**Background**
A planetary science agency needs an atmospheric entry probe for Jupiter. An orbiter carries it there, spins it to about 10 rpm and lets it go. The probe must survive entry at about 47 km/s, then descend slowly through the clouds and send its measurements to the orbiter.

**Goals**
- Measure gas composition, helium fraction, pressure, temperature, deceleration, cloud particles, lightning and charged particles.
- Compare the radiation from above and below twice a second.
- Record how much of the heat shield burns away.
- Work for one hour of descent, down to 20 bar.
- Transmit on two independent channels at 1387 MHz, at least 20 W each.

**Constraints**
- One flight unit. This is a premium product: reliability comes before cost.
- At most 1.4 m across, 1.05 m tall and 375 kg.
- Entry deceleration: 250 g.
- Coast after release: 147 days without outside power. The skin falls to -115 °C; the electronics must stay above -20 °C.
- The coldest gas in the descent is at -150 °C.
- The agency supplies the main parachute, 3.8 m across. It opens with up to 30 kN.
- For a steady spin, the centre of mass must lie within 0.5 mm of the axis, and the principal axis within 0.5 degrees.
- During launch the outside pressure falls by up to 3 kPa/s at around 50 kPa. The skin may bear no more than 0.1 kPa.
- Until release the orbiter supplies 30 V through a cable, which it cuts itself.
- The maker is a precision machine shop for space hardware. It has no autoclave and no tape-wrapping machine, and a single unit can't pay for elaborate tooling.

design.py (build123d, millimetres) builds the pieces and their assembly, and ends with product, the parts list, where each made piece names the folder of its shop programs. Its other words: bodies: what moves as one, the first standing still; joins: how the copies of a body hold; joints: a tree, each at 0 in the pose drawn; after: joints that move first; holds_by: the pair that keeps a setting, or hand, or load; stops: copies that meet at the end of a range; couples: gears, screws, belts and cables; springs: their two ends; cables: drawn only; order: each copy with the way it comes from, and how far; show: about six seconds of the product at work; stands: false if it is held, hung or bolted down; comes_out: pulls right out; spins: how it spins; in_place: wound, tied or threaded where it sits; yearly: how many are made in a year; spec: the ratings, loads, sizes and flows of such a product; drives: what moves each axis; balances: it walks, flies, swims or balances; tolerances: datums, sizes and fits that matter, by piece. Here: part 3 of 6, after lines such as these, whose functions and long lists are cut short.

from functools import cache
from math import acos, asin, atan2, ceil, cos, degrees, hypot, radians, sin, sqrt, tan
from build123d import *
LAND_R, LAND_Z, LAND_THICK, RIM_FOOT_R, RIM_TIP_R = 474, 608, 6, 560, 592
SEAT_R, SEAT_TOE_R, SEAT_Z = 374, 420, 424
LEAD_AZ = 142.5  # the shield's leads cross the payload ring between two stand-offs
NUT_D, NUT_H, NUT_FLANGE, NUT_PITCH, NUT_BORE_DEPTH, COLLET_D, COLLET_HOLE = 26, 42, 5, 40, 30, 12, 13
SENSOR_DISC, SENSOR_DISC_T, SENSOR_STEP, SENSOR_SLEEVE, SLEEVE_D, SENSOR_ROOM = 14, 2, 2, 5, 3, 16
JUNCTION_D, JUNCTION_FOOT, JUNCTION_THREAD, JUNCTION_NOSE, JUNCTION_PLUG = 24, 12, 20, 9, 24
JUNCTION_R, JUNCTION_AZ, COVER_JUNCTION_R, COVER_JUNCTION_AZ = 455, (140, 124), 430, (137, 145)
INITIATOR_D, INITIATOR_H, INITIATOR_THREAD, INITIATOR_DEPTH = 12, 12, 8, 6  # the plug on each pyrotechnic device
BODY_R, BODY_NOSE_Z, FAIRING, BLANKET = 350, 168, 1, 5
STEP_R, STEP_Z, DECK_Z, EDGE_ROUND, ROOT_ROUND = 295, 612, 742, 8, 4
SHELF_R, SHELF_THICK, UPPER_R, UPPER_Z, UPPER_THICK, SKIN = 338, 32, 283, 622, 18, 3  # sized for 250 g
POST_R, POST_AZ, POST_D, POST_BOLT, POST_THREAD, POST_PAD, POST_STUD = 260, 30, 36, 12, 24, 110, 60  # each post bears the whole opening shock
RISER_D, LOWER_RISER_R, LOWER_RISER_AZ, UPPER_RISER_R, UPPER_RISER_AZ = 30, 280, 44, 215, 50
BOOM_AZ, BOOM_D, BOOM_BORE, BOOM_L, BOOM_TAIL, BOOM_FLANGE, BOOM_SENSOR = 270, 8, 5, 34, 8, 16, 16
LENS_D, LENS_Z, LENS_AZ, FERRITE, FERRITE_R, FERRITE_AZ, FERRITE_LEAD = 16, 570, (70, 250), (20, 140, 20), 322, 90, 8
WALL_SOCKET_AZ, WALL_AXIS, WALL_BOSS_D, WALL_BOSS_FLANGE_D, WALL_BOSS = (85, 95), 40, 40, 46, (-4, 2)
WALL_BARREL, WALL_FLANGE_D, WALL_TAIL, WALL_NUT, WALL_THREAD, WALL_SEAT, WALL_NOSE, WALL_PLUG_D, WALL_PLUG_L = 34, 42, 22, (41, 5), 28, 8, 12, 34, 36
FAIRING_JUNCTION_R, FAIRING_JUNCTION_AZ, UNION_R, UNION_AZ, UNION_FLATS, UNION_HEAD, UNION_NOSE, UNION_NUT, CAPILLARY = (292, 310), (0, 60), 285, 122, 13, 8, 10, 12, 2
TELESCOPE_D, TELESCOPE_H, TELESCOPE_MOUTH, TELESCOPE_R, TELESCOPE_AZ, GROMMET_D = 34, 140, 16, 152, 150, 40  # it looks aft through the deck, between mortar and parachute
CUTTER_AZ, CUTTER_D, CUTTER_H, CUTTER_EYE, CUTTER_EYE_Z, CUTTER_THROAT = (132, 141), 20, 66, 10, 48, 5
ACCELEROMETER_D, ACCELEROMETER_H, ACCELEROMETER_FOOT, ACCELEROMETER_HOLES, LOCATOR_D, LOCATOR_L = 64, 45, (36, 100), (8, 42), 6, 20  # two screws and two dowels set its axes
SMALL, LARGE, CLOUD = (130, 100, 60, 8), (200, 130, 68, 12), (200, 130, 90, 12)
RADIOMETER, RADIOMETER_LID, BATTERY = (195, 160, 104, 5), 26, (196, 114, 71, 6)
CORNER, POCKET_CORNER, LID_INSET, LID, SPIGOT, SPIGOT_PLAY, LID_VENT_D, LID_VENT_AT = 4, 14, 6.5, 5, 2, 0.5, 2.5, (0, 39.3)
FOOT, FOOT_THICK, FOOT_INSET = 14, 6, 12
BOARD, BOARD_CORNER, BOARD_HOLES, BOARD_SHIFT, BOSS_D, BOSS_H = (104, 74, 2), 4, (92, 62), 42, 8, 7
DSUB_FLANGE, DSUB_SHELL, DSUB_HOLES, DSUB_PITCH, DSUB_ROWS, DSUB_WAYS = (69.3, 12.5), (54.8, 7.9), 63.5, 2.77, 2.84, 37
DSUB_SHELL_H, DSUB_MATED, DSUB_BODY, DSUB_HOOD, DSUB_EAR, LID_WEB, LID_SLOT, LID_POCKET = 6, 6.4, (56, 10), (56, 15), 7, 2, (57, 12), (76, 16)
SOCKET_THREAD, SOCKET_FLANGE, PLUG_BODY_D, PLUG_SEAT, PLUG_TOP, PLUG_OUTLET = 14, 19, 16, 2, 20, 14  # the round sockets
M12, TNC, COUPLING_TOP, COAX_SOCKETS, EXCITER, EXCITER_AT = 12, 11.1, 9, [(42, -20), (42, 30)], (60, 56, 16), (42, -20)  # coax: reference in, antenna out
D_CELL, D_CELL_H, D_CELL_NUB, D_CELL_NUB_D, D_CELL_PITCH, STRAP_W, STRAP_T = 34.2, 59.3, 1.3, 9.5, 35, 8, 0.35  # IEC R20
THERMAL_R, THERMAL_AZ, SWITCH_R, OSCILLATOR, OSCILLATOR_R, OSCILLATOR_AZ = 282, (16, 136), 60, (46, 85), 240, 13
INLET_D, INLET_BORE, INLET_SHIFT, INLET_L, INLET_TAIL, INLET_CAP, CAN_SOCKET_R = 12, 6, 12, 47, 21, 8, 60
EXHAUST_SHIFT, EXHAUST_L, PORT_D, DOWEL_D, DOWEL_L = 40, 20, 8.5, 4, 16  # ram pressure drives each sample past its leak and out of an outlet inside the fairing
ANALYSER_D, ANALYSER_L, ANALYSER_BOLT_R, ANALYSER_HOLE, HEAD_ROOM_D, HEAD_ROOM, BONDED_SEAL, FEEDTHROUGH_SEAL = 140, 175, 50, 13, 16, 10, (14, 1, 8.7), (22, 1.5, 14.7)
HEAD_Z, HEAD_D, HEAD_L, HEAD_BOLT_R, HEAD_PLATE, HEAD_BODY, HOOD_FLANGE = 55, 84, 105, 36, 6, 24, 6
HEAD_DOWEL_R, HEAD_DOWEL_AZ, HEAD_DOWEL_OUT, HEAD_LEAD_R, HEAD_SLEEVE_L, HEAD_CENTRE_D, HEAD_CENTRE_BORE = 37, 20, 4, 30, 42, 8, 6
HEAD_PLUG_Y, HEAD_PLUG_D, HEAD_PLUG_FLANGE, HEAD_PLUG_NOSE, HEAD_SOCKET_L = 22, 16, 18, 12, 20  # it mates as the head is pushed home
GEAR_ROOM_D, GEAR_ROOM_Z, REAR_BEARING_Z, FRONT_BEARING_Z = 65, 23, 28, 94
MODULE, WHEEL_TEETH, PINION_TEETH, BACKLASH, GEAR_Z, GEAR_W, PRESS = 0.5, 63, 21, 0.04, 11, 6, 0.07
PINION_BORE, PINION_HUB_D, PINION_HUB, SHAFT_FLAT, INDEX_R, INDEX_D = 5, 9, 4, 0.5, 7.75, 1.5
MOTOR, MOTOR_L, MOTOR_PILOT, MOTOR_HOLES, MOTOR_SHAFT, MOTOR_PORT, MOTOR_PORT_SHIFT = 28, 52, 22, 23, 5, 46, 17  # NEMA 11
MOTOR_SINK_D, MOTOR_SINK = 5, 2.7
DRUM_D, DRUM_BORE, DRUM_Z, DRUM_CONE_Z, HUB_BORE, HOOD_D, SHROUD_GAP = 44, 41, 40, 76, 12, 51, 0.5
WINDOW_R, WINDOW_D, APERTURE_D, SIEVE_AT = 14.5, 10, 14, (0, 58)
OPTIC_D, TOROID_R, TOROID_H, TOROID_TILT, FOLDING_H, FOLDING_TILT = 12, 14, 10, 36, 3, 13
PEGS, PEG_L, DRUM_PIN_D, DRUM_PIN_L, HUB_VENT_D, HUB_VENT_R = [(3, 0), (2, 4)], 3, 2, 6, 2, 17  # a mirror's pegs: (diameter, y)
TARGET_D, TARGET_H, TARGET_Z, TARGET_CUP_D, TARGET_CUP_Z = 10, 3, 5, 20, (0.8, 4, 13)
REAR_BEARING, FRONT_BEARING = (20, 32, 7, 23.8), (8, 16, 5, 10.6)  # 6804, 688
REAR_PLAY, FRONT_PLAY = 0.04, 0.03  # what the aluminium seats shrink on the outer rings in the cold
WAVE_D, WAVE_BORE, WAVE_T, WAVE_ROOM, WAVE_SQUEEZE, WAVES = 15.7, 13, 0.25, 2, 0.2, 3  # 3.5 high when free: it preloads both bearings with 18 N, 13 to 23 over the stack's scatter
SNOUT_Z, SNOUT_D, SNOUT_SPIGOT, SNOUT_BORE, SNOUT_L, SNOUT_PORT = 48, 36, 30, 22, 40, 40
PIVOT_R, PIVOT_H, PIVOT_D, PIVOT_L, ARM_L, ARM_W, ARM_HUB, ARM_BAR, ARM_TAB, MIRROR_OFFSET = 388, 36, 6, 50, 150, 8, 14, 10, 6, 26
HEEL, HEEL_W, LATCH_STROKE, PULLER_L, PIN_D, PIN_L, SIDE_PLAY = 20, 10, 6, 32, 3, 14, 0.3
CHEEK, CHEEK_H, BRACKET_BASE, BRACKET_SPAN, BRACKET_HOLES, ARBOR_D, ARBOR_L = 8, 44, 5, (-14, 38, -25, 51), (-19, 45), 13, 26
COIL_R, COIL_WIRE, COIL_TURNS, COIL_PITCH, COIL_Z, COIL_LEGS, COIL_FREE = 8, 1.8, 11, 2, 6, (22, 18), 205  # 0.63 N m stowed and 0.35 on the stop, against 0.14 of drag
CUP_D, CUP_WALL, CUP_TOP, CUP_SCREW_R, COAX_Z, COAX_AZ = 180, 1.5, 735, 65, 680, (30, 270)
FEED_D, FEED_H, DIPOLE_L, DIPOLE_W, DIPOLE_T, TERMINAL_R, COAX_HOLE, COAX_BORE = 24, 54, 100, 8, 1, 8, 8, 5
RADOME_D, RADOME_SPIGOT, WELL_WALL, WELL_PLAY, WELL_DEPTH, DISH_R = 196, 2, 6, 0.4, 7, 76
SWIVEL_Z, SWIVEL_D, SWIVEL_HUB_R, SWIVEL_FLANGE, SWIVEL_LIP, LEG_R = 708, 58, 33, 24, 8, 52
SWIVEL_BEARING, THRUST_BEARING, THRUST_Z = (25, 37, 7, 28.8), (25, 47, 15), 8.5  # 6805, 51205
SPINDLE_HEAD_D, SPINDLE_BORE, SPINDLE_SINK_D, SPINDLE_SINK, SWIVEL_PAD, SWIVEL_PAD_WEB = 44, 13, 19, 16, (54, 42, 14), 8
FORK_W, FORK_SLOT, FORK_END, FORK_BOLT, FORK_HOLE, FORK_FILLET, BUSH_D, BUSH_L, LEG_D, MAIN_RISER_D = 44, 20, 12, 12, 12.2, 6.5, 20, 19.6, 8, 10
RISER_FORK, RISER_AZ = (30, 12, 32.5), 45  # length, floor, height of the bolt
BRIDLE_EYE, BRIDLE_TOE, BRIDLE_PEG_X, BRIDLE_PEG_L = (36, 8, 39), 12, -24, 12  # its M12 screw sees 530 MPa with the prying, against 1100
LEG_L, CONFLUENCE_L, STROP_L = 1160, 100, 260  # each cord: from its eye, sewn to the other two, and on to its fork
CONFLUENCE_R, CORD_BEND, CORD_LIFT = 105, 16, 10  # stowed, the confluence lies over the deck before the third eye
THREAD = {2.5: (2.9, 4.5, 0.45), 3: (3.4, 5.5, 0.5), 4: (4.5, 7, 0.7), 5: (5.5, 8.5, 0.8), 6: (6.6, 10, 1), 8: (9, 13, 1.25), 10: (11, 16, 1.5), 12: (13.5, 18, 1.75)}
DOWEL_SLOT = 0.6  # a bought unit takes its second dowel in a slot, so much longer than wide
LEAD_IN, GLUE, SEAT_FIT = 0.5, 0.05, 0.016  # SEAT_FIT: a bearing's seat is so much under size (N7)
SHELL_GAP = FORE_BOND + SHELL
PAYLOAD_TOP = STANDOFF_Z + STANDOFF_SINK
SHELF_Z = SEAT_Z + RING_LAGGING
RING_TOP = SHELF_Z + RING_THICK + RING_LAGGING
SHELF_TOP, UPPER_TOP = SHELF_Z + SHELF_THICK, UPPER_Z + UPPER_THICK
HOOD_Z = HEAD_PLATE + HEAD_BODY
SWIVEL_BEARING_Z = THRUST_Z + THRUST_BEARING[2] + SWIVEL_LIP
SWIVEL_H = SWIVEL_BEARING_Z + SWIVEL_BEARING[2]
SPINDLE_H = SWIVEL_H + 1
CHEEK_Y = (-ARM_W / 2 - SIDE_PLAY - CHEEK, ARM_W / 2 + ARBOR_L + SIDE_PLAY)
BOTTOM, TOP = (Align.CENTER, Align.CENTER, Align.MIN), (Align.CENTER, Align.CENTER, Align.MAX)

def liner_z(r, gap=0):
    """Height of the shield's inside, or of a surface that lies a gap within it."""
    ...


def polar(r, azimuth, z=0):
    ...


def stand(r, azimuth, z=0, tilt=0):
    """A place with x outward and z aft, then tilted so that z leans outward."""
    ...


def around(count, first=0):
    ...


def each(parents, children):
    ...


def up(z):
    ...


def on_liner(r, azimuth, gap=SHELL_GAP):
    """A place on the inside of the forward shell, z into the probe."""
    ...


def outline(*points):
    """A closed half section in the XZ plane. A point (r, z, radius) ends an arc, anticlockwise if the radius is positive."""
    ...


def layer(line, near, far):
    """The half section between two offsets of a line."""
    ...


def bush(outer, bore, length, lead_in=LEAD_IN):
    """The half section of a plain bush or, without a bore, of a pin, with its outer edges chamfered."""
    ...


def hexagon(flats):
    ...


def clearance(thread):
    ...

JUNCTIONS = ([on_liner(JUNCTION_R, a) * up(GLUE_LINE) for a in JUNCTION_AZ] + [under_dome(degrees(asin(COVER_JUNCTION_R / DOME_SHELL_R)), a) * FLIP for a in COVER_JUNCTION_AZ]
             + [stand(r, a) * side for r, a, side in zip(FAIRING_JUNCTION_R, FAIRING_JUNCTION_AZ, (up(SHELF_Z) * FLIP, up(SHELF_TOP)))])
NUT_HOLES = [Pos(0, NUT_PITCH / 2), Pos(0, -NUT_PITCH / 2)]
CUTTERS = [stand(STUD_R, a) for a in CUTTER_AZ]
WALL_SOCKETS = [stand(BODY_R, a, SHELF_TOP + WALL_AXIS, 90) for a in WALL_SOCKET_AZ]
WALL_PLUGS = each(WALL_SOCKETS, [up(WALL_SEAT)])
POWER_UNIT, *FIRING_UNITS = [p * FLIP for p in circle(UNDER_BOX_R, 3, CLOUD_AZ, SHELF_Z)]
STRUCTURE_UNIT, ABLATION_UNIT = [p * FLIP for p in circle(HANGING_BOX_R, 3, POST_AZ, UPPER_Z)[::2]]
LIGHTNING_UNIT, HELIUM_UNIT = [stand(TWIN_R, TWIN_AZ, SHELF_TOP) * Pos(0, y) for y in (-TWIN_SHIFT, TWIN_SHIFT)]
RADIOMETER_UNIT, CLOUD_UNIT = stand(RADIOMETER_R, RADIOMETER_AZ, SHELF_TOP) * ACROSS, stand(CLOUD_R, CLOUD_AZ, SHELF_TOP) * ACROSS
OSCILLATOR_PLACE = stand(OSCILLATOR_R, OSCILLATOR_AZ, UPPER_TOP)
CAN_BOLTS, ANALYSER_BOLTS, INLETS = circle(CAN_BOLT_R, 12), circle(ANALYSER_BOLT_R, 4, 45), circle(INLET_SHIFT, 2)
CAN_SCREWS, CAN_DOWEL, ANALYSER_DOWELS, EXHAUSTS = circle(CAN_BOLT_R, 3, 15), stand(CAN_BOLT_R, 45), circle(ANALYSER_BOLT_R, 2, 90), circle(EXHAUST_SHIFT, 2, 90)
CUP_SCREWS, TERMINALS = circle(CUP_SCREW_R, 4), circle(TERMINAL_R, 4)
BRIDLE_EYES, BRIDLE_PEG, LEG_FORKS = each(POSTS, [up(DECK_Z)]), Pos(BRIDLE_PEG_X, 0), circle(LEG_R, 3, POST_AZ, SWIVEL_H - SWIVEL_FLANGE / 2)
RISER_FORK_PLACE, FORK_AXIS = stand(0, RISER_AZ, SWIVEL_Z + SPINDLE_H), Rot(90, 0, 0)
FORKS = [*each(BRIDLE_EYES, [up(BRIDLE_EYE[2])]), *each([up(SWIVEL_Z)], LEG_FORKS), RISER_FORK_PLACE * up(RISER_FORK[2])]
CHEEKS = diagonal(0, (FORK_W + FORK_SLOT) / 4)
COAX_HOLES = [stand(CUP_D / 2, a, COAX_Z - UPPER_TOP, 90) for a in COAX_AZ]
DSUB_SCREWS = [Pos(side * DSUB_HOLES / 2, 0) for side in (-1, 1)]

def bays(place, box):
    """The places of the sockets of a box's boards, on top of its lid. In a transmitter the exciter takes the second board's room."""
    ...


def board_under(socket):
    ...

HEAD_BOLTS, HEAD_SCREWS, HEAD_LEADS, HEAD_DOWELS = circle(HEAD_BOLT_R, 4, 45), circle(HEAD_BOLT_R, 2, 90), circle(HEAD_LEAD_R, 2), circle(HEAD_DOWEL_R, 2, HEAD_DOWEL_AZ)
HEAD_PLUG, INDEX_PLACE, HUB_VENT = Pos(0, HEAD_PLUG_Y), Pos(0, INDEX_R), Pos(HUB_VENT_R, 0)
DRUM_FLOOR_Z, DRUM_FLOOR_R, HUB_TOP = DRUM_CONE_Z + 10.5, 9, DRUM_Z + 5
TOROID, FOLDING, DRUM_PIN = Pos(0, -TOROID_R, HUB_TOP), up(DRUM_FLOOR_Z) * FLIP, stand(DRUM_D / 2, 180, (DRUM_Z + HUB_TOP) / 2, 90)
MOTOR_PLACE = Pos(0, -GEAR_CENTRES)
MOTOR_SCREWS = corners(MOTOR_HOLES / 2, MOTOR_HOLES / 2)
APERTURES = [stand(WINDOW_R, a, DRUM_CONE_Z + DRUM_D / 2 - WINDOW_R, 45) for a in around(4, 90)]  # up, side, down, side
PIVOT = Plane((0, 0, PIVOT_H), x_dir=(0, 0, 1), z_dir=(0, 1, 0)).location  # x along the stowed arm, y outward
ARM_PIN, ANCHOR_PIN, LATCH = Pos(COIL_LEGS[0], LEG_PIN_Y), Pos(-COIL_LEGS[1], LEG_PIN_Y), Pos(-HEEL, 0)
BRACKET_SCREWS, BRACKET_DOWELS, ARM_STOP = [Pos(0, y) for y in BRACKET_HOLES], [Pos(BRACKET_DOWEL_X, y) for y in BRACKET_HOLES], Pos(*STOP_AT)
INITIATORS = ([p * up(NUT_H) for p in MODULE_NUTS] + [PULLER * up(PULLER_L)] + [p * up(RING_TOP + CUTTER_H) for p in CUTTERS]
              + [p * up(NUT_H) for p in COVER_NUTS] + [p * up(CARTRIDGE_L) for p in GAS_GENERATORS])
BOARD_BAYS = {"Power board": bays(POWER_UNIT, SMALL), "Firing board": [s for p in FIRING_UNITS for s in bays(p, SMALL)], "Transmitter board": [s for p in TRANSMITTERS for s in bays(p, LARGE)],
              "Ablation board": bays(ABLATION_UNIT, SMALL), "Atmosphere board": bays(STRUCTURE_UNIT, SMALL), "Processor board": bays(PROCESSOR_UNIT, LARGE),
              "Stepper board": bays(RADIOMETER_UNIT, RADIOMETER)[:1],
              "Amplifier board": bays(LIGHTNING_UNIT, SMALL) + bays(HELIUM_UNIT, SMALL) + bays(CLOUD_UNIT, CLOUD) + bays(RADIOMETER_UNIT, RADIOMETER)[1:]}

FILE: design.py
def make_spectrometer_inlet(length=INLET_L):
    r, tail = INLET_D / 2, BOOM_D / 2 - GLUE
    with BuildPart() as inlet:
        revolve(outline((INLET_BORE / 2, -INLET_TAIL), (tail - LEAD_IN, -INLET_TAIL), (tail, LEAD_IN - INLET_TAIL), (tail, 0), (r, 0), (r, length), (INLET_BORE / 2, length)), Axis.Z)
    return inlet.part


# The holes that run through the radiometer's housing and hood: (radius, places)
HEAD_HOLES = [(clearance(4), HEAD_BOLTS), (clearance(3), HEAD_SCREWS + HEAD_LEADS)]


def make_motor_plate():
    """The motor's reamed pilot hole and two dowels into the housing set the gears' centres."""
    motor_screws = each([MOTOR_PLACE], MOTOR_SCREWS)
    with BuildPart() as plate:
        Cylinder(HEAD_D / 2, HEAD_PLATE, align=BOTTOM)
        for d, places in ((THREAD[4][0], HEAD_BOLTS), (3, HEAD_SCREWS), (DOWEL_D, HEAD_DOWELS), (HEAD_CENTRE_D, [Pos()]), (HEAD_PLUG_D, [HEAD_PLUG]),
                          (MOTOR_PILOT, [MOTOR_PLACE]), (THREAD[2.5][0], motor_screws)):
            with Locations(*places):
                Hole(d / 2, 2 * HEAD_PLATE)
        with Locations(*each([up(HEAD_PLATE)], motor_screws)):
            Hole(MOTOR_SINK_D / 2, MOTOR_SINK)
    return plate.part

def make_head_housing():
    seat, shoulder, face, spigot = (REAR_BEARING[1] + REAR_PLAY) / 2, REAR_BEARING[1] / 2 - 1.5, REAR_BEARING_Z + REAR_BEARING[2], DRUM_D / 2 + SHROUD_GAP - GLUE
    with BuildPart() as housing:
        revolve(outline((GEAR_ROOM_D / 2, HEAD_PLATE), (HEAD_D / 2, HEAD_PLATE), (HEAD_D / 2, HOOD_Z), (spigot, HOOD_Z), (spigot, face - LEAD_IN), (spigot - LEAD_IN, face), (seat + LEAD_IN, face),
                        (seat, face - LEAD_IN), (seat, REAR_BEARING_Z), (shoulder, REAR_BEARING_Z), (shoulder, GEAR_ROOM_Z), (GEAR_ROOM_D / 2, GEAR_ROOM_Z)), Axis.Z)
        for radius, places in HEAD_HOLES:
            with Locations(*places):
                Hole(radius, HEAD_L)
        with Locations(*each([up(HEAD_PLATE)], HEAD_DOWELS)):
            Hole(DOWEL_D / 2, DOWEL_L / 2)
    return housing.part


def make_head_hood():
    bore, r, seat, flange = DRUM_D / 2 + SHROUD_GAP, HOOD_D / 2, (FRONT_BEARING[1] + FRONT_PLAY) / 2, HOOD_Z + HOOD_FLANGE
    inner, outer, nose, lip = DRUM_CONE_Z + SHROUD_GAP, DRUM_CONE_Z + 2, FRONT_BEARING[1] / 2 + 4, FRONT_BEARING[1] / 2 - 1
    floor = FRONT_BEARING_Z + FRONT_BEARING[2] + WAVE_ROOM
    with BuildPart() as hood:
        revolve(outline((bore + LEAD_IN, HOOD_Z), (HEAD_D / 2, HOOD_Z), (HEAD_D / 2, flange), (r, flange), (r, outer), (nose, outer + r - nose), (nose, HEAD_L - 1), (nose - 1, HEAD_L), (lip, HEAD_L),
                        (lip, floor), (seat, floor), (seat, inner + bore - seat), (bore, inner), (bore, HOOD_Z + LEAD_IN)), Axis.Z)
        for radius, places in HEAD_HOLES:
            with Locations(*places):
                Hole(radius, HEAD_L)
        with Locations(*APERTURES):
            Hole(APERTURE_D / 2, APERTURE_D / 2)
    return hood.part


def peg_holes(mirror):
    for d, y in PEGS:
        with Locations(mirror * Pos(0, y)):
            Hole(d / 2, PEG_L + 1)


def make_rotor_hub():
    """It carries the index mark, the toroidal mirror's pegs and the drum's pin, which clock the optics to each other."""
    journal, shoulder, face, spigot = REAR_BEARING[0] / 2, REAR_BEARING[3] / 2, REAR_BEARING_Z + REAR_BEARING[2], (DRUM_BORE - GLUE) / 2
    with BuildPart() as hub:
        revolve(outline((HUB_BORE / 2, GEAR_Z - 1), (journal - LEAD_IN, GEAR_Z - 1), (journal, GEAR_Z), (journal, face), (shoulder, face), (shoulder, face + 1), (DRUM_D / 2, face + 1),
                        (DRUM_D / 2, DRUM_Z), (spigot, DRUM_Z), (spigot, HUB_TOP - 1), (spigot - LEAD_IN, HUB_TOP), (HUB_BORE / 2, HUB_TOP)), Axis.Z)
        peg_holes(TOROID)
        with Locations(DRUM_PIN):
            Hole(DRUM_PIN_D / 2, DRUM_PIN_L + 1)
        with Locations(INDEX_PLACE * up(GEAR_Z - 1)):
            Hole(INDEX_D / 2, 2 * INDEX_D)
        with Locations(HUB_VENT * up(HUB_TOP)):
            Hole(HUB_VENT_D / 2, 2 * (HUB_TOP - face))  # lets the pressure into the drum, so that the window bears none
    return hub.part


def make_rotor_drum():
    """The optics drum: its curved outside is the shroud that closes the hood's other apertures."""
    r, bore, journal, end = DRUM_D / 2, DRUM_BORE / 2, FRONT_BEARING[0] / 2, FRONT_BEARING_Z + FRONT_BEARING[2]
    with BuildPart() as drum:
        revolve(outline((bore, DRUM_Z), (r, DRUM_Z), (r, DRUM_CONE_Z), (journal + 1, DRUM_CONE_Z + r - journal - 1), (journal + 1, FRONT_BEARING_Z), (journal, FRONT_BEARING_Z), (journal, end),
                        (journal - LEAD_IN, end + 1), (0, end + 1), (0, DRUM_FLOOR_Z), (DRUM_FLOOR_R, DRUM_FLOOR_Z), (bore, DRUM_FLOOR_Z + DRUM_FLOOR_R - bore)), Axis.Z)
        with Locations(APERTURES[0]):
            Hole(WINDOW_D / 2, WINDOW_D / 2)
        with Locations(DRUM_PIN):
            Hole(DRUM_PIN_D / 2, DRUM_PIN_L)
        peg_holes(FOLDING)
    return drum.part


def gear_outline(teeth):
    """Involute teeth at 20 degrees, the first on +x."""
    pitch, angle = MODULE * teeth / 2, radians(20)
    base, root, tip = pitch * cos(angle), pitch - 1.25 * MODULE, pitch + MODULE
    half = lambda r: 90 / teeth + degrees(-BACKLASH / (2 * pitch) + tan(angle) - angle - tan(a := acos(min(base / r, 1))) + a)
    flank = [root, (max(base, root) + pitch) / 2, pitch, tip]
    with BuildSketch() as section:
        Polygon(*[polar(r, a + side * half(r)) for a in around(teeth) for side in (-1, 1) for r in flank[::-side]], align=None)
    return section.sketch


def make_rotor_wheel():
    with BuildPart() as wheel:
        extrude(gear_outline(WHEEL_TEETH), GEAR_W)
        Cylinder(REAR_BEARING[3] / 2, REAR_BEARING_Z - GEAR_Z, align=BOTTOM)
        Hole((REAR_BEARING[0] - PRESS) / 2)
    return wheel.part


PINION_L = GEAR_W + 1 + PINION_HUB
SET_SCREW = up(PINION_L - PINION_HUB / 2) * Rot(0, 90, 0)


def make_pinion():
    with BuildPart() as pinion:
        extrude(gear_outline(PINION_TEETH), GEAR_W + 1)
        Cylinder(PINION_HUB_D / 2, PINION_L, align=BOTTOM)
        Hole(PINION_BORE / 2)
        with Locations(SET_SCREW * up(PINION_HUB_D / 2)):
            Hole(2 / 2, PINION_HUB_D / 2)
    return pinion.part


CONDENSER_L, CONDENSER_EXIT, DETECTOR_L = 14, 6, 18


def make_condensing_cone():
    r = HUB_BORE / 2 - GLUE
    with BuildPart() as cone:
        revolve(outline((CONDENSER_EXIT / 2, 0), (r - LEAD_IN, 0), (r, LEAD_IN), (r, CONDENSER_L), (r + 1, CONDENSER_L), (r + 1, CONDENSER_L + 1), (r - 1, CONDENSER_L + 1),
                        (CONDENSER_EXIT / 2, 2)), Axis.Z)
    return cone.part


def make_black_body_cup():
    """It insulates a black body from the hood and the stream."""
    (front, neck, back), spigot, r, bore = TARGET_CUP_Z, APERTURE_D / 2 - GLUE, TARGET_CUP_D / 2, TARGET_D / 2 + GLUE
    with BuildPart() as cup:
        revolve(outline((bore, front), (spigot, front), (spigot, neck), (r, neck + r - spigot), (r, back - 1), (r - 1, back), (1, back), (1, TARGET_Z + TARGET_H), (bore, TARGET_Z + TARGET_H)), Axis.Z)
    return cup.part


def make_snout():
    spigot, r = SNOUT_SPIGOT / 2 - GLUE, SNOUT_D / 2
    with BuildPart() as snout:
        revolve(outline((SNOUT_BORE / 2, -CLOUD[3]), (spigot - LEAD_IN, -CLOUD[3]), (spigot, LEAD_IN - CLOUD[3]), (spigot, 0), (r, 0), (r, SNOUT_L - 1), (r - 1, SNOUT_L),
                        (SNOUT_BORE / 2 + 2, SNOUT_L), (SNOUT_BORE / 2 + 2, SNOUT_L - 4), (SNOUT_BORE / 2, SNOUT_L - 4)), Axis.Z)
    return snout.part


# Holes through the bracket's cheeks: (diameter, place about the pivot, cheeks)
CHEEK_HOLES = [(PIVOT_D, Pos(), (0, 1)), (PIN_D, ANCHOR_PIN, (1,)), (8, LATCH, (0,))]


def make_arm_bracket():
    x0, x1, y0, y1 = BRACKET_SPAN
    with BuildPart() as bracket:
        with BuildSketch():
            with Locations(((x0 + x1) / 2, (y0 + y1) / 2)):
                RectangleRounded(x1 - x0, y1 - y0, CORNER)
            for d, places in ((THREAD[4][0], BRACKET_SCREWS), (LOCATOR_D, BRACKET_DOWELS), (5, [ARM_STOP])):
                with Locations(*places):
                    Circle(d / 2, mode=Mode.SUBTRACT)
        extrude(amount=BRACKET_BASE)
        with Locations(*[((x0 + x1) / 2, y + CHEEK / 2) for y in CHEEK_Y]):
            Box(x1 - x0, CHEEK, CHEEK_H, align=BOTTOM)
        for d, place, cheeks in CHEEK_HOLES:
            with Locations(*[PIVOT * place * up(CHEEK_Y[k] + CHEEK / 2) for k in cheeks]):
                Hole(d / 2, CHEEK)
    return bracket.part


def make_mirror_arm():
    inner, tab = ARM_HUB - ARM_BAR, MIRROR_OFFSET + 10
    with BuildPart() as arm:
        with BuildSketch():
            with BuildLine():
                Polyline((0, ARM_HUB), (0, inner), (ARM_L, inner), (ARM_L, -tab), (ARM_L + ARM_TAB, -tab), (ARM_L + ARM_TAB, ARM_HUB), close=True)
            make_face()
            Circle(ARM_HUB)
            SlotCenterPoint((-HEEL / 2, 0), (-HEEL, 0), HEEL_W)
            fillet([v for v in vertices() if abs(v.Y - inner) < GLUE or abs(abs(v.Y) - HEEL_W / 2) < GLUE and v.X > -ARM_HUB], 3.5)
        extrude(amount=ARM_W / 2, both=True)
        for radius, place in (((PIVOT_D + GLUE) / 2, Pos()), (PIN_D / 2, ARM_PIN), (PIN_D / 2 + 0.2, LATCH)):
            with Locations(place):
                Hole(radius)
    return arm.part


def make_spring_arbor():
    with BuildPart() as arbor:
        revolve(bush(ARBOR_D, PIVOT_D + 0.2, ARBOR_L, 0.3), Axis.Z)
    return arbor.part


def make_arm_spring():
    height = COIL_TURNS * COIL_PITCH
    with BuildPart() as spring:
        with Locations(up(-COIL_WIRE / 2)):
            Cylinder(COIL_R + COIL_WIRE / 2 + 0.01, height + COIL_WIRE + 0.02, align=BOTTOM)
        Hole(COIL_R - COIL_WIRE / 2 - 0.01)
        for z, tilt, leg in ((0.01, 90, COIL_LEGS[0]), (height, -90, COIL_LEGS[1])):
            with Locations(Pos(0, COIL_R, z) * Rot(0, tilt, 0)):
                Cylinder(COIL_WIRE / 2, leg + PIN_D, align=BOTTOM)
    return spring.part


# ================================================================ Antenna, bridle and swivel
def cup_line(inset):
    r = CUP_D / 2
    return [(clearance(8), inset), (r - EDGE_ROUND, inset), (r - inset, EDGE_ROUND, EDGE_ROUND - inset), (r - inset, CUP_TOP - UPPER_TOP)]


def make_antenna_cup():
    with BuildPart() as cup:
        revolve(layer(cup_line, 0, CUP_WALL), Axis.Z)
        with Locations(*CUP_SCREWS):
            Hole(clearance(4), 2 * CUP_WALL)
        with Locations(*COAX_HOLES):
            Hole(COAX_HOLE / 2, 2 * CUP_WALL)
    return cup.part


def make_dipole_arm():
    """One of the four arms, about its terminal."""
    with BuildPart() as arm:
        with BuildSketch():
            reach = (DIPOLE_L - DIPOLE_W) / 2 - TERMINAL_R
            SlotCenterPoint((reach / 2, 0), (0, 0), DIPOLE_W)
            Circle(clearance(3), mode=Mode.SUBTRACT)
        extrude(amount=DIPOLE_T)
    return arm.part


def make_radome():
    """It lies shut in between the cup and the deck; its dish and well hold the swivel during entry."""
    bore, spigot, top, low, dish = SWIVEL_D / 2 + WELL_PLAY, CUP_D / 2 - CUP_WALL - WELL_PLAY, DECK_Z - FAIRING, CUP_TOP - RADOME_SPIGOT, SWIVEL_Z + WELL_DEPTH
    with BuildPart() as radome:
        revolve(outline((0, SWIVEL_Z - WELL_WALL), (bore + WELL_WALL, SWIVEL_Z - WELL_WALL), (bore + WELL_WALL, dish - WELL_WALL), (DISH_R + WELL_WALL, dish - WELL_WALL), (DISH_R + WELL_WALL, low),
                        (spigot - LEAD_IN, low), (spigot, low + LEAD_IN), (spigot, CUP_TOP), (RADOME_D / 2, CUP_TOP), (RADOME_D / 2, top), (DISH_R + 3, top), (DISH_R, top - 3), (DISH_R, dish),
                        (bore + 1, dish), (bore, dish - 1), (bore, SWIVEL_Z), (0, SWIVEL_Z)), Axis.Z)
    return radome.part


def bolt_holes(*forks):
    """A close hole in one cheek and a thread in the other."""
    for d, side in ((FORK_HOLE, 1), (FORK_BOLT, -1)):
        with Locations(*each(forks, [FORK_AXIS * up(side * FORK_W / 2)])):
            Hole(d / 2, FORK_W / 2 - 1)


def make_fork(length, floor, bolt_z, holes, toe=0):
    """Two rounded cheeks on a floor, which may run on toward -x. holes: (diameter, place) in the floor."""
    with BuildPart() as fork:
        with BuildSketch():
            with Locations((-toe / 2, 0)):
                RectangleRounded(length + toe, FORK_W, CORNER)
            for d, place in holes:
                with Locations(place):
                    Circle(d / 2, mode=Mode.SUBTRACT)
        extrude(amount=floor)
        with BuildSketch():
            with Locations(*CHEEKS):
                RectangleRounded(length, (FORK_W - FORK_SLOT) / 2, CORNER)
        extrude(amount=bolt_z + FORK_END)
        bolt_holes(up(bolt_z))
    return fork.part


def make_bridle_eye():
    """Screwed down on a post, it takes one leg of the bridle; the peg in its toe points it at the axis."""
    return make_fork(*BRIDLE_EYE, [(THREAD[POST_BOLT][0], Pos()), (DOWEL_D, BRIDLE_PEG)], BRIDLE_TOE)


def make_riser_fork():
    return make_fork(*RISER_FORK, [(FORK_BOLT, Pos())])


def make_line_bush():
    with BuildPart() as roller:
        revolve(bush(BUSH_D, FORK_HOLE, BUSH_L), Axis.Z)
    return roller.part


def make_swivel_blank():
    """The housing as it is turned, with a full flange."""
    thrust, seat, lip, r, flange = THRUST_BEARING[1] / 2 + GLUE, (SWIVEL_BEARING[1] - SEAT_FIT) / 2, THRUST_Z + THRUST_BEARING[2], SWIVEL_D / 2, SWIVEL_H - SWIVEL_FLANGE
    neck, shoulder, rim = SWIVEL_BEARING[0] / 2 + 1, seat - 2, ceil(hypot(LEG_R + FORK_END, FORK_W / 2))
    with BuildPart() as blank:
        revolve(outline((thrust + LEAD_IN, 0), (r - 1, 0), (r, 1), (r, flange), (rim, flange), (rim, SWIVEL_H), (seat + LEAD_IN, SWIVEL_H), (seat, SWIVEL_H - LEAD_IN), (seat, SWIVEL_BEARING_Z),
                        (shoulder, SWIVEL_BEARING_Z), (shoulder, SWIVEL_BEARING_Z - 1), (neck, SWIVEL_BEARING_Z - 1), (neck, lip), (thrust, lip), (thrust, LEAD_IN)), Axis.Z)
    return blank.part


def make_swivel_housing():
    """Its flange is cut into three forks."""
    reach = LEG_R + FORK_END
    with BuildPart() as housing:
        add(make_swivel_blank())
        with BuildSketch():
            Circle(SWIVEL_HUB_R)
            with PolarLocations(reach / 2, 3, POST_AZ):
                Rectangle(reach, FORK_W)
            fillet([v for v in vertices() if hypot(v.X, v.Y) < LEG_R], FORK_FILLET)
            with PolarLocations(reach, 3, POST_AZ):
                SlotOverall(2 * (reach - SWIVEL_HUB_R), FORK_SLOT, mode=Mode.SUBTRACT)
            fillet([v for v in vertices() if hypot(v.X, v.Y) > reach], CORNER)
        extrude(amount=SWIVEL_H, mode=Mode.INTERSECT)
        bolt_holes(*LEG_FORKS)
    return housing.part


def make_swivel_spindle():
    """Its head hangs under the thrust bearing; a screw through it draws the riser's fork on to its end."""
    journal, head, bore, sink = SWIVEL_BEARING[0] / 2, SPINDLE_HEAD_D / 2, SPINDLE_BORE / 2, SPINDLE_SINK_D / 2
    with BuildPart() as spindle:
        revolve(outline((sink, LEAD_IN), (head - 1, LEAD_IN), (head, LEAD_IN + 1), (head, THRUST_Z), (journal, THRUST_Z), (journal, SPINDLE_H - LEAD_IN), (journal - LEAD_IN, SPINDLE_H),
                        (bore, SPINDLE_H), (bore, SPINDLE_SINK), (sink, SPINDLE_SINK)), Axis.Z)
    return spindle.part


# ================================================================ Bought parts
@cache
def make_screw(thread, length):
    """ISO 4762."""
    head = THREAD[thread][1]
    with BuildPart() as screw:
        revolve(outline((0, -length), (0.38 * thread, -length), (thread / 2, 0.12 * thread - length), (thread / 2, 0), (head / 2, 0), (head / 2, 0.9 * thread), (0.45 * head, thread), (0, thread)), Axis.Z)
        with BuildSketch(Plane.XY.offset(thread)):
            RegularPolygon(0.39 * thread, 6, major_radius=False)
        extrude(amount=-0.55 * thread, mode=Mode.SUBTRACT)
    return screw.part


@cache
def make_round(d, length, bore=0, align=BOTTOM):
    """A plain round part: a pin, a stud, a washer, a capsule, a window or a bearing's ring."""
    with BuildPart() as part:
        Cylinder(d / 2, length, align=align)
        if bore:
            Hole(bore / 2)
    return part.part


@cache
def make_block(length, width, height):
    with BuildPart() as block:
        Box(length, width, height, align=BOTTOM)
        fillet(edges().filter_by(Axis.Z), min(length, width) / 8)
    return block.part


STUD = 11


@cache
def make_stud_unit(d, height, thread=8, length=STUD):
    """A sealed can that screws down by its own stud."""
    with BuildPart() as unit:
        revolve(bush(d, 0, height, 1), Axis.Z)
        Cylinder(thread / 2, length, align=TOP)
    return unit.part


def make_initiated(body, top):
    """A pyrotechnic device with the socket for its plug."""
    with BuildPart() as device:
        add(body)
        with Locations(up(top)):
            Hole(INITIATOR_THREAD / 2, INITIATOR_DEPTH + 1)
    return device.part


def make_inner_ring(bore, outside, width, ring):
    with BuildPart() as inner:
        add(make_round(ring, width, bore))
        with Locations(up(width / 2)):
            Torus(ring / 2, width / 5)
    return inner.part


def make_outer_ring(bore, outside, width, ring):
    with BuildPart() as outer:
        add(make_round(outside, width, ring + 0.1))
        with Locations(up(width / 2)):
            Torus(ring / 2, width / 5 + 0.03, mode=Mode.SUBTRACT)
    return outer.part


def make_set_screw():
    """ISO 4026 M2 x 3."""
    with BuildPart() as screw:
        revolve(outline((0, -3), (0.75, -3), (1, -2.75), (1, 0), (0, 0)), Axis.Z)
        with BuildSketch():
            RegularPolygon(0.9 / 2, 6, major_radius=False)
        extrude(amount=-1.2, mode=Mode.SUBTRACT)
    return screw.part


def make_hexagon_nut(thread=8, flats=13, height=6.8, depth=None):
    """ISO 4032 M8, or another nut; with a depth, its thread is blind."""
    with BuildPart() as nut:
        extrude(hexagon(flats), height)
        Hole(thread / 2, depth or height)
    return nut.part


def ears():
    """The foot of a pyrotechnic device that two screws hold."""
    with BuildSketch() as foot:
        SlotCenterToCenter(NUT_PITCH, NUT_D / 2, rotation=90)
        with Locations(*NUT_HOLES):
            Circle(clearance(4), mode=Mode.SUBTRACT)
    return foot.sketch


@cache
def make_cover_nut():
    """A separation nut with two ears: it stays under the rim ring, and its bolt is turned."""
    with BuildPart() as nut:
        extrude(ears(), NUT_FLANGE)
        revolve(bush(NUT_D, 0, NUT_H), Axis.Z)
        Hole(COLLET_D / 2 + GLUE, NUT_BORE_DEPTH)
    return make_initiated(nut.part, NUT_H)


@cache
def make_module_nut():
    """A separation nut with a hexagon: it is run down its stud."""
    with BuildPart() as nut:
        revolve(bush(NUT_D, 0, NUT_BORE_DEPTH + 4), Axis.Z)
        with BuildSketch():
            RegularPolygon(19 / 2, 6, major_radius=False)
        extrude(amount=NUT_H)
        Hole(COLLET_D / 2 + GLUE, NUT_BORE_DEPTH)
    return make_initiated(nut.part, NUT_H)


@cache
def make_release_collet():
    """The nut's threaded part, which the charge sets free; it leaves with its bolt"""
    with BuildPart() as collet:
        with Locations(up(-LAND_THICK)):
            Cylinder(COLLET_D / 2, NUT_BORE_DEPTH + LAND_THICK, align=BOTTOM)
        Hole(8 / 2)
    return collet.part


def make_cable_cutter():
    """Its two screws keep its eye radial; its cables are laid in through the throat once it is screwed down."""
    with BuildPart() as cutter:
        extrude(ears(), NUT_FLANGE)
        revolve(bush(CUTTER_D, 0, CUTTER_H, 1), Axis.Z)
        with Locations(up(CUTTER_EYE_Z) * Rot(0, 90, 0)):
            Hole(CUTTER_EYE / 2)
        with Locations((0, CUTTER_D / 2, CUTTER_EYE_Z)):
            Box(CUTTER_D, CUTTER_D, CUTTER_THROAT, mode=Mode.SUBTRACT)
    return make_initiated(cutter.part, CUTTER_H)


def make_pin_puller():
    with BuildPart() as puller:
        revolve(outline((PIN_D / 2 + GLUE, -CHEEK), (4, -CHEEK), (4, 0), (6, 0), (6, PULLER_L), (0, PULLER_L), (0, 5 + LATCH_STROKE), (PIN_D + GLUE, 5 + LATCH_STROKE), (PIN_D + GLUE, 2), (PIN_D / 2 + GLUE, 2)), Axis.Z)
    return make_initiated(puller.part, PULLER_L)


def make_puller_pin():
    tip = 1 - CHEEK - LATCH_STROKE
    with BuildPart() as pin:
        revolve(outline((0, tip), (PIN_D / 2, tip), (PIN_D / 2, 2), (PIN_D, 2), (PIN_D, 5), (0, 5)), Axis.Z)
    return pin.part


def d_shell(grow=0):
    """The outline of a D-subminiature shell."""
    with BuildSketch() as section:
        Trapezoid(DSUB_SHELL[0] + 1 + 2 * grow, DSUB_SHELL[1] + 2 * grow, 80)
        fillet(vertices(), 2.5 + grow)
    return section.sketch


def make_socket():
    """Under its slot in a lid, whose top is at z = 0."""
    with BuildPart() as socket:
        with BuildSketch(Plane.XY.offset(-LID_WEB)):
            RectangleRounded(*DSUB_FLANGE, 1.5)
        extrude(amount=-1)
        with BuildSketch(Plane.XY.offset(-LID_WEB)):
            RectangleRounded(*DSUB_BODY, 2)
            with Locations(*DSUB_SCREWS):
                Circle(5.5 / 2)
        extrude(amount=LID_WEB - LID - BOSS_H)
        extrude(up(-LID_WEB) * d_shell(), DSUB_SHELL_H)
        with Locations(*each([up(-LID_WEB)], DSUB_SCREWS)):
            Hole(3 / 2, BOSS_H + 2)
    return socket.part


def make_plug():
    """With a low hood that takes its cables at the side, and two spacers that stand on the lid."""
    flange = DSUB_MATED - LID_WEB
    with BuildPart() as plug:
        extrude(up(flange) * d_shell(0.6), -DSUB_SHELL_H)
        extrude(up(flange) * d_shell(0.1), -DSUB_SHELL_H, mode=Mode.SUBTRACT)
        with BuildSketch(Plane.XY.offset(flange)):
            RectangleRounded(*DSUB_FLANGE, 1.5)
        extrude(amount=DSUB_EAR - flange)
        with BuildSketch(Plane.XY.offset(DSUB_EAR)):
            RectangleRounded(*DSUB_HOOD, 3)
        extrude(amount=PLUG_TOP - DSUB_EAR)
        with Locations(*DSUB_SCREWS):
            Cylinder(5 / 2, flange, align=BOTTOM)
            Hole(clearance(3), PLUG_TOP)
    return plug.part


@cache
def make_round_socket(coupling, flange=SOCKET_FLANGE):
    tail, r = -LID - BOSS_H, SOCKET_THREAD / 2
    with BuildPart() as socket:
        revolve(outline((0, tail), (5.5, tail), (5.5, -LID - SPIGOT), (r, -LID - SPIGOT), (r, 0), (flange / 2, 0), (flange / 2, PLUG_SEAT), (coupling / 2, PLUG_SEAT), (coupling / 2, COUPLING_TOP), (0, COUPLING_TOP)), Axis.Z)
    return socket.part


@cache
def make_round_plug(coupling, d=PLUG_BODY_D, length=PLUG_TOP - PLUG_SEAT, nose=COUPLING_TOP - PLUG_SEAT):
    """From its mouth on; its ring screws on to the socket's nose."""
    with BuildPart() as plug:
        revolve(bush(d, 0, length), Axis.Z)
        Hole(coupling / 2, nose + LEAD_IN)
    return plug.part


def make_junction():
    with BuildPart() as junction:
        Cylinder(JUNCTION_D / 2, JUNCTION_FOOT, align=BOTTOM)
        Cylinder(JUNCTION_THREAD / 2, JUNCTION_FOOT + JUNCTION_NOSE, align=BOTTOM)
    return junction.part


def make_wall_socket():
    """It comes through its boss from inside, on the harness's service loop."""
    inner = WALL_BOSS[0]
    with BuildPart() as socket:
        revolve(outline((0, -WALL_TAIL), (WALL_THREAD / 2, -WALL_TAIL), (WALL_THREAD / 2, inner - 3), (WALL_FLANGE_D / 2, inner - 3), (WALL_FLANGE_D / 2, inner), (WALL_BARREL / 2, inner),
                        (WALL_BARREL / 2, WALL_SEAT), (WALL_THREAD / 2, WALL_SEAT), (WALL_THREAD / 2, WALL_SEAT + WALL_NOSE), (0, WALL_SEAT + WALL_NOSE)), Axis.Z)
    return socket.part


def make_wall_plug():
    """Its coupling ring is fluted for the fingers."""
    with BuildPart() as plug:
        add(make_round_plug(WALL_THREAD, WALL_PLUG_D, WALL_PLUG_L, WALL_NOSE))
        with PolarLocations(WALL_PLUG_D / 2 + 1, 12):
            Cylinder(2, WALL_NOSE + 4, align=BOTTOM, mode=Mode.SUBTRACT)
    return plug.part


def make_gas_union():
    """It is screwed through the shelf, and takes a capillary's nut at each end."""
    with BuildPart() as union:
        extrude(hexagon(UNION_FLATS), UNION_HEAD)
        with Locations(up(-SHELF_THICK - UNION_NOSE)):
            Cylinder(8 / 2, SHELF_THICK + UNION_HEAD + 2 * UNION_NOSE, align=BOTTOM)
        Hole(CAPILLARY / 2)
    return union.part


def hole_and_slot(d, dowels):
    """The seats of two dowels: the slot points at the hole, so that it fixes only the angle."""
    first, second = [p.position for p in dowels]
    with BuildSketch() as seats:
        with Locations(first):
            Circle(d / 2)
        with Locations(second):
            SlotCenterToCenter(DOWEL_SLOT, d, rotation=azimuth_of(second - first))
    return seats.sketch


def make_footed(body, foot, screws, dowels):
    """A unit on a foot with holes for two screws and two dowels."""
    with BuildPart() as unit:
        add(body)
        add(make_block(*foot, FOOT_THICK))
        with Locations(*screws):
            Hole(clearance(5), 2 * FOOT_THICK)
        extrude(hole_and_slot(LOCATOR_D + 0.02, dowels), FOOT_THICK, mode=Mode.SUBTRACT)
    return unit.part


def make_particle_detector():
    with BuildPart() as telescope:
        add(make_stud_unit(TELESCOPE_D, TELESCOPE_H))
        with Locations(up(TELESCOPE_H)):
            Hole(TELESCOPE_MOUTH / 2, TELESCOPE_MOUTH / 4)
    return telescope.part


def make_wave_spring():
    rise, steps = WAVE_ROOM + WAVE_SQUEEZE - WAVE_T, 8
    with BuildPart() as spring:
        for first in around(WAVES):
            ring = [stand(0, first + 360 / WAVES * k / steps, rise * (1 - cos(radians(360 * k / steps))) / 2) for k in range(steps + 1)]
            loft([p * outline((WAVE_BORE / 2, 0), (WAVE_D / 2, 0), (WAVE_D / 2, WAVE_T), (WAVE_BORE / 2, WAVE_T)) for p in ring], ruled=True)
    return spring.part


def make_head_plug():
    nose, r, flange = HEAD_PLUG_NOSE / 2, HEAD_PLUG_D / 2 - GLUE, HEAD_PLUG_FLANGE / 2
    with BuildPart() as plug:
        revolve(outline((0, -HEAD_PLUG_NOSE), (nose - 1, -HEAD_PLUG_NOSE), (nose, 1 - HEAD_PLUG_NOSE), (nose, 0), (r, 0), (r, HEAD_PLATE), (flange, HEAD_PLATE), (flange, HEAD_PLATE + 2), (0, HEAD_PLATE + 2)), Axis.Z)
    return plug.part


def make_head_socket():
    """Its insert floats, and finds the plug."""
    bore, r, flange, wall = HEAD_PLUG_NOSE / 2 + 0.2, HEAD_PLUG_D / 2 - GLUE, HEAD_PLUG_FLANGE / 2, RADIOMETER[3]
    with BuildPart() as socket:
        revolve(outline((0, -HEAD_SOCKET_L), (flange, -HEAD_SOCKET_L), (flange, -wall), (r, -wall), (r, -LEAD_IN), (bore, -LEAD_IN), (bore, -HEAD_PLUG_NOSE - LEAD_IN), (0, -HEAD_PLUG_NOSE - LEAD_IN)), Axis.Z)
    return socket.part


def make_d_cell():
    with BuildPart() as cell:
        Cylinder(D_CELL / 2, D_CELL_H - D_CELL_NUB, align=BOTTOM)
        Cylinder(D_CELL_NUB_D / 2, D_CELL_H, align=BOTTOM)
    return cell.part


def make_mass_analyser():
    with BuildPart() as analyser:
        revolve(bush(ANALYSER_D, 0, ANALYSER_L, 1), Axis.Z)
        with Locations(*ANALYSER_BOLTS):
            Hole(8 / 2, ANALYSER_HOLE)
        extrude(hole_and_slot(DOWEL_D + 0.02, ANALYSER_DOWELS), DOWEL_L / 2 + 1, mode=Mode.SUBTRACT)
        with Locations(*each([up(ANALYSER_L)], INLETS + EXHAUSTS)):
            Hole(PORT_D / 2, BOOM_D)  # gas ports, each with its own O-ring, which takes up 0.3 of offset
    return analyser.part


def make_wedge_mirror(height, tilt):
    """A round mirror on a wedge with two pegs, leaning toward +y."""
    with BuildPart() as mirror:
        Cylinder(OPTIC_D / 2, 2 * height, align=BOTTOM)
        split(bisect_by=Plane(up(height) * Rot(-tilt, 0, 0)), keep=Keep.BOTTOM)
        for d, y in PEGS:
            with Locations((0, y)):
                Cylinder((d - GLUE) / 2, PEG_L, align=TOP)
    return mirror.part


def make_stepper():
    with BuildPart() as motor:
        Box(MOTOR, MOTOR, MOTOR_L, align=TOP)
        chamfer(edges().filter_by(Axis.Z), 2)
        Cylinder((MOTOR_PILOT - GLUE) / 2, 2, align=BOTTOM)
        with Locations(*MOTOR_SCREWS):
            Hole(2.5 / 2, 3.5)
        with Locations(up(-MOTOR_L / 4)):
            Hole(MOTOR_SHAFT / 2 + GLUE, MOTOR_L / 2)
    return motor.part


def make_stepper_shaft():
    with BuildPart() as shaft:
        with Locations(up(-0.75 * MOTOR_L)):
            Cylinder(MOTOR_SHAFT / 2, 0.75 * MOTOR_L + GEAR_Z + PINION_L - 0.5, align=BOTTOM)
        with Locations((0, SHAFT_FLAT - MOTOR_SHAFT, GEAR_Z + GEAR_W)):
            Box(MOTOR_SHAFT, MOTOR_SHAFT, PINION_L, align=BOTTOM, mode=Mode.SUBTRACT)
    return shaft.part


def make_lens():
    with BuildPart() as lens:
        revolve(outline((0, -14), (LENS_D / 2 - GLUE, -14), (LENS_D / 2 - GLUE, 0), (LENS_D / 2 + 3, 0), (LENS_D / 2 + 3, 3), (LENS_D / 2, 3), (0, 3 + LENS_D / 2, LENS_D / 2)), Axis.Z)
    return lens.part


def make_grommet(d, bore, wall):
    with BuildPart() as grommet:
        revolve(outline((bore / 2, -wall - 2), (d / 2, -wall - 2), (d / 2, 0), (d / 2 + 2, 0), (d / 2 + 2, 2), (bore / 2, 2)), Axis.Z)
    return grommet.part

def make_antenna_feed():
    """The arms lie in crossed channels of its top, which keep them square."""
    with BuildPart() as feed:
        add(make_stud_unit(FEED_D, FEED_H + DIPOLE_T, length=STUD + CUP_WALL))
        with BuildSketch(Plane.XY.offset(FEED_H)):
            with PolarLocations(0, 2, angular_range=180):
                Rectangle(2 * FEED_D, DIPOLE_W + GLUE)
        extrude(amount=DIPOLE_T, mode=Mode.SUBTRACT)
        with Locations(*each([up(FEED_H)], TERMINALS)):
            Hole(3 / 2, 7)
    return feed.part


def make_o_ring(bore):
    with BuildPart() as ring:
        Torus((bore + 3) / 2, 3 / 2)
    return ring.part


# ================================================================ Harness
BEND, LANE_STEP = 3.5, 25  # a bend's radius in cable diameters; degrees between the ties of a lane
HEADERS, HEADER_H = [(-47, 12), (-47, -12), (-34, -16)], 10  # where the plugs for the leads inside a box stand on a board
LANES = [(125, 341), (72, 525), (112, UPPER_TOP + LARGE[2] + LID + PLUG_OUTLET)]  # (r, z) under the shelf, between the shelves, and on the upper shelf
OUTER_LANE, SHELL_LANE, LEAD_LIFT, FIRST_TIE = (BODY_R + 15, SHELF_TOP), 345, 5, 105
RISERS = [(LOWER_RISER_R, LOWER_RISER_AZ), (UPPER_RISER_R, UPPER_RISER_AZ)]


def at(place, x=0, y=0, z=0):
    return (place * Pos(x, y, z)).position


def way(place, x=0, y=0, z=1):
    return tuple(round(c, 4) for c in at(place, x, y, z) - place.position)


def azimuth_of(point):
    return degrees(atan2(point.Y, point.X))


def turn(start, end):
    return (end - start + 180) % 360 - 180


def cable(d, body, *points, finish="white plastic"):
    """A cable through these points, with its corners rounded."""
    legs = [b - a for a, b in zip(points, points[1:])]
    through = [(points[0], legs[0])]
    for corner, a, b in zip(points[1:], legs, legs[1:]):
        back = min(max(BEND * d * tan(radians(a.get_angle(b)) / 2), d), 0.48 * a.length, 0.48 * b.length)
        through += [(corner - a.normalized() * back, a), (corner + b.normalized() * back, b)]
    through.append((points[-1], legs[-1]))
    return {"d": d, "finish": finish, "through": [[body, [round(c, 2) for c in p], [round(c, 3) for c in v.normalized()]] for p, v in through]}


def lane(r, z, start, end):
    """The ties of a cable that runs round the axis."""
    steps = ceil(abs(turn(start, end)) / LANE_STEP)
    return [polar(r, start + turn(start, end) * (k + 0.5) / steps, z) for k in range(steps)]


def outlet(socket):
    """The end of a cable at the side of a board's plug, and its first tie toward the axis."""
    middle = at(socket, z=PLUG_OUTLET)
    inward = min((at(socket, side, 0, PLUG_OUTLET) - middle for side in (-1, 1)), key=middle.dot)
    return [middle + inward * DSUB_HOOD[0] / 2, middle + inward * (-middle.dot(inward) - FIRST_TIE)]


def elbow(place, z, radius, toward, reach=14):
    """The end of a cable at the side of a round plug, and its first tie."""
    middle = at(place, z=z)
    side = toward - middle - Vector(way(place)) * (toward - middle).dot(Vector(way(place)))
    return [middle + side.normalized() * r for r in (radius, radius + reach)]


def deck_of(point):
    return (point.Z > SHELF_Z) + (point.Z > UPPER_Z)


def loom(d, start, end, track=0, riser=0, finish="white plastic"):
    """A cable between two places in the module: along each deck's lane, and through the shelves at one riser."""
    start, end = sorted(([p] if isinstance(p, Vector) else p for p in (start, end)), key=lambda points: deck_of(points[-1]))
    points = list(start)
    for deck in range(deck_of(start[-1]), deck_of(end[-1]) + 1):
        r, z = LANES[deck]
        last = deck == deck_of(end[-1])
        goal = end[-1] if last else polar(RISERS[deck][0], RISERS[deck][1] + 120 * riser, z) + polar(7, 72 * track)
        if abs(turn(azimuth_of(points[-1]), azimuth_of(goal))) > LANE_STEP / 2:
            points += lane(r + 4 * track, z, azimuth_of(points[-1]), azimuth_of(goal))
        points += end[::-1] if last else [goal, Vector(goal.X, goal.Y, LANES[deck + 1][1])]
    return cable(d, "descent module", *points, finish=finish)


def along_shell(r, start, end):
    return [polar(r, azimuth_of(p), liner_z(r, SHELL_GAP + LEAD_LIFT + 4)) for p in lane(r, 0, start, end)]


def shield_lead(k, start, junction=JUNCTIONS[0], d=1.6, finish="white plastic"):
    """A lead along the shell's blanket to a junction's foot; those from forward of the payload ring cross it between two stand-offs."""
    point, side, gap = start[-1], 3 * (k % 3 - 1), (PAYLOAD_TOP + SEAT_Z) / 2 - 1
    if hypot(point.X, point.Y) > SEAT_TOE_R:
        end = [at(junction, x, side, JUNCTION_FOOT / 2 + z) for x, z in ((JUNCTION_D + 4, 2), (JUNCTION_D / 2 - LEAD_IN, 0))]
        return cable(d, "aeroshell", *start, *along_shell(JUNCTION_R + 25 + k, azimuth_of(point), azimuth_of(junction.position)), *end, finish=finish)
    climb = [at(on_liner(r, azimuth_of(point)), z=LEAD_LIFT + 3) for r in range(int(hypot(point.X, point.Y)) + 50, SHELL_LANE - 20, 50)]
    over = [at(stand(0, LEAD_AZ), r, 2 * k - 10, z) for r, z in ((SEAT_R - 6, liner_z(SEAT_R, SHELL_GAP + LEAD_LIFT + 4)), (SEAT_R - 6, gap), (SEAT_TOE_R - 6, gap))]
    return cable(d, "aeroshell", *start, *climb, *along_shell(SHELL_LANE + k, azimuth_of(point), LEAD_AZ), *over, at(junction, LEAD_IN - JUNCTION_D / 2, side, JUNCTION_FOOT / 2))


def service_loop(r, z, back, start, far, end):
    """The ties of a cable that runs round the axis to an azimuth, and back at another height: its slack, while a fairing is off its seat."""
    return [*lane(r, z, start, far), polar(r, far, z), polar(r, far, back), *lane(r, back, far, end)]


def outer_lead(start, plug, track, d=2):
    """A lead round the outside of the aft fairing to one of the two wall plugs, which it enters from below."""
    end = [at(plug, x, 0, WALL_PLUG_L - 8) for x in (WALL_AXIS - track, WALL_PLUG_D / 2)]
    r, z, azimuth = OUTER_LANE[0], OUTER_LANE[1] + track, azimuth_of(start[-1])
    return cable(d, "descent module", *start, polar(r, azimuth, z), *lane(r, z, azimuth, azimuth_of(plug.position)), *end, finish=FIRING if plug == WALL_PLUGS[1] else "white plastic")


def initiator(k, toward):
    return elbow(INITIATORS[k], INITIATOR_H / 2, INITIATOR_D / 2, toward, 10)


def junction_plug(k):
    """The end of a cable on top of a junction's plug, and its first tie."""
    return [at(JUNCTIONS[k], z=JUNCTION_FOOT + JUNCTION_PLUG + z) for z in (0, 12)]


def eye(cutter, k, x):
    """A place in line with a cutter's eye; the signal bundle and the firing bundle lie side by side in it."""
    return at(CUTTER_EYES[cutter], x, (k - 0.5) * 4.4)


def cover_lead(d, start, k):
    """A lead under the dome to the foot of one of the cover's junctions."""
    foot = [at(JUNCTIONS[2 + k], x, 0, JUNCTION_FOOT / 2) for x in (-JUNCTION_D - 10, -JUNCTION_D / 2)]
    return cable(d, "aft cover", *start, *lane(*COVER_LANE, azimuth_of(start[-1]), COVER_JUNCTION_AZ[k]), *foot, finish=("white plastic", FIRING)[k])


def up_boom(place, depth, far, end):
    """A lead or tube from so deep in a boom, round a service loop in the fore fairing, to its plug or nut under the shelf."""
    r, z, back = FORE_LOOP
    return [at(place, z=depth), at(place, z=-BOOM_TAIL - 22), polar(r, azimuth_of(place.position), z),
            *service_loop(r, z, back, azimuth_of(place.position), far, azimuth_of(end)), Vector(end.X, end.Y, end.Z - 30), end]


def round_fairing(start):
    """A lead along the aft fairing's wall and round a service loop to its plug on the shelf."""
    (r, z, back), end = AFT_LOOP, junction_plug(5)[0]
    return [*start, *service_loop(r, z, back, azimuth_of(start[-1]), FAIRING_JUNCTION_AZ[1] - LOOP_SPAN, FAIRING_JUNCTION_AZ[1]), Vector(end.X, end.Y, back), end]


def wall_lead(k, track):
    """The harness from the back of a wall socket, round its service loop, and past the post toward the axis."""
    place, r, z, far = WALL_SOCKETS[k], WALL_LOOP[0] - 6 * track, WALL_LOOP[1], WALL_SOCKET_AZ[1] + LOOP_SPAN + 15
    start = [at(place, 0, 3 * track - 4, depth) for depth in (-WALL_TAIL, -WALL_TAIL - 18)]
    return [*start, *service_loop(r, place.position.Z, z, WALL_SOCKET_AZ[k] + 10, far, UNION_AZ + 8), polar(r, UNION_AZ + 8, z), polar(FIRST_TIE + 60, UNION_AZ + 8, z)]


def junction_foot(k):
    """The end of a cable at the foot of a junction on the shelf, and its ties up to the lane."""
    return [at(JUNCTIONS[k], x, 0, z) for x, z in ((-JUNCTION_D / 2, JUNCTION_FOOT / 2), (-JUNCTION_D - 4, JUNCTION_FOOT / 2), (-JUNCTION_D - 4, abs(LANES[k - 4][1] - JUNCTIONS[k].position.Z)))]


def spliced(body, fork, d, side):
    """A line's loop round its bush, from the splice on that side of it, over the top and back."""
    r, reach = (BUSH_D + d) / 2 + 0.2, BUSH_D + d / 2
    turns = [(side * r * cos(a), r * sin(a), -side * sin(a), cos(a)) for a in map(radians, range(90, 271, 45))]
    return [[body, tuple(at(fork, x, 0, z)), way(fork, u, 0, w)] for x, z, u, w in ((side * reach, r, -side, 0), *turns, (side * r, 0, side * 0.3, 1), (side * reach, r, side, 0.3))]


def bridle_cord(k):
    """One of the bridle's cords as it is stowed: from its eye round the deck, through the confluence, and back round the swivel to its fork."""
    azimuth, middle, z = around(3, POST_AZ)[k], around(3, POST_AZ)[2], DECK_Z + CORD_LIFT
    strand = stand(CONFLUENCE_R, middle, z) * Rot(middle - azimuth, 0, 0) * up(LEG_D / sqrt(3))
    leg, strop = lane(CONFLUENCE_R + CONFLUENCE_L + CORD_BEND, z, azimuth, middle), lane(CONFLUENCE_R - CORD_BEND / 2, z, middle, azimuth)
    sewn = [at(strand, x) for x in (CONFLUENCE_L + CORD_BEND * bool(leg), -CORD_BEND * bool(strop))]
    stowed = cable(LEG_D, "descent module", *leg, *sewn, *strop, finish=ARAMID)
    return stowed | {"through": [*spliced("descent module", FORKS[k], LEG_D, -1), *stowed["through"], *spliced("swivel housing", FORKS[3 + k], LEG_D, 1)]}


def header(board, spot, height=HEADER_H):
    """The end of a lead in its plug on a board, and its first bend."""
    return [at(board, *spot, BOARD[2]), at(board, *spot, BOARD[2] + height)]


FIRING = "red plastic"
POWER_PLUG, STRUCTURE_PLUG, ABLATION_PLUG, LIGHTNING_PLUG, *FIRING_PLUGS = [outlet(bays(p, SMALL)[0]) for p in (POWER_UNIT, STRUCTURE_UNIT, ABLATION_UNIT, LIGHTNING_UNIT, *FIRING_UNITS)]
STRINGS, RADIO_PLUGS = [[outlet(p) for p in BOARD_BAYS[kind]] for kind in ("Processor board", "Transmitter board")]
FORE_LOOP, AFT_LOOP, WALL_LOOP, LOOP_SPAN = (264, 316, 336), (335, 588, 550), (326, 556), 50  # (r, z out, z back); the degrees give 450 of slack or more
OSCILLATOR_TOP = [at(OSCILLATOR_PLACE, x, 0, LANES[2][1] - UPPER_TOP - 8) for x in (-OSCILLATOR[0] / 2, -OSCILLATOR[0])]
CUTTER_EYES = [p * up(RING_TOP + CUTTER_EYE_Z) for p in CUTTERS]
SENSOR_END = SENSOR_DISC_T + SENSOR_STEP + SENSOR_SLEEVE
STEPPER_BOARD, RADIOMETER_BOARD = [board_under(p) for p in bays(RADIOMETER_UNIT, RADIOMETER)]
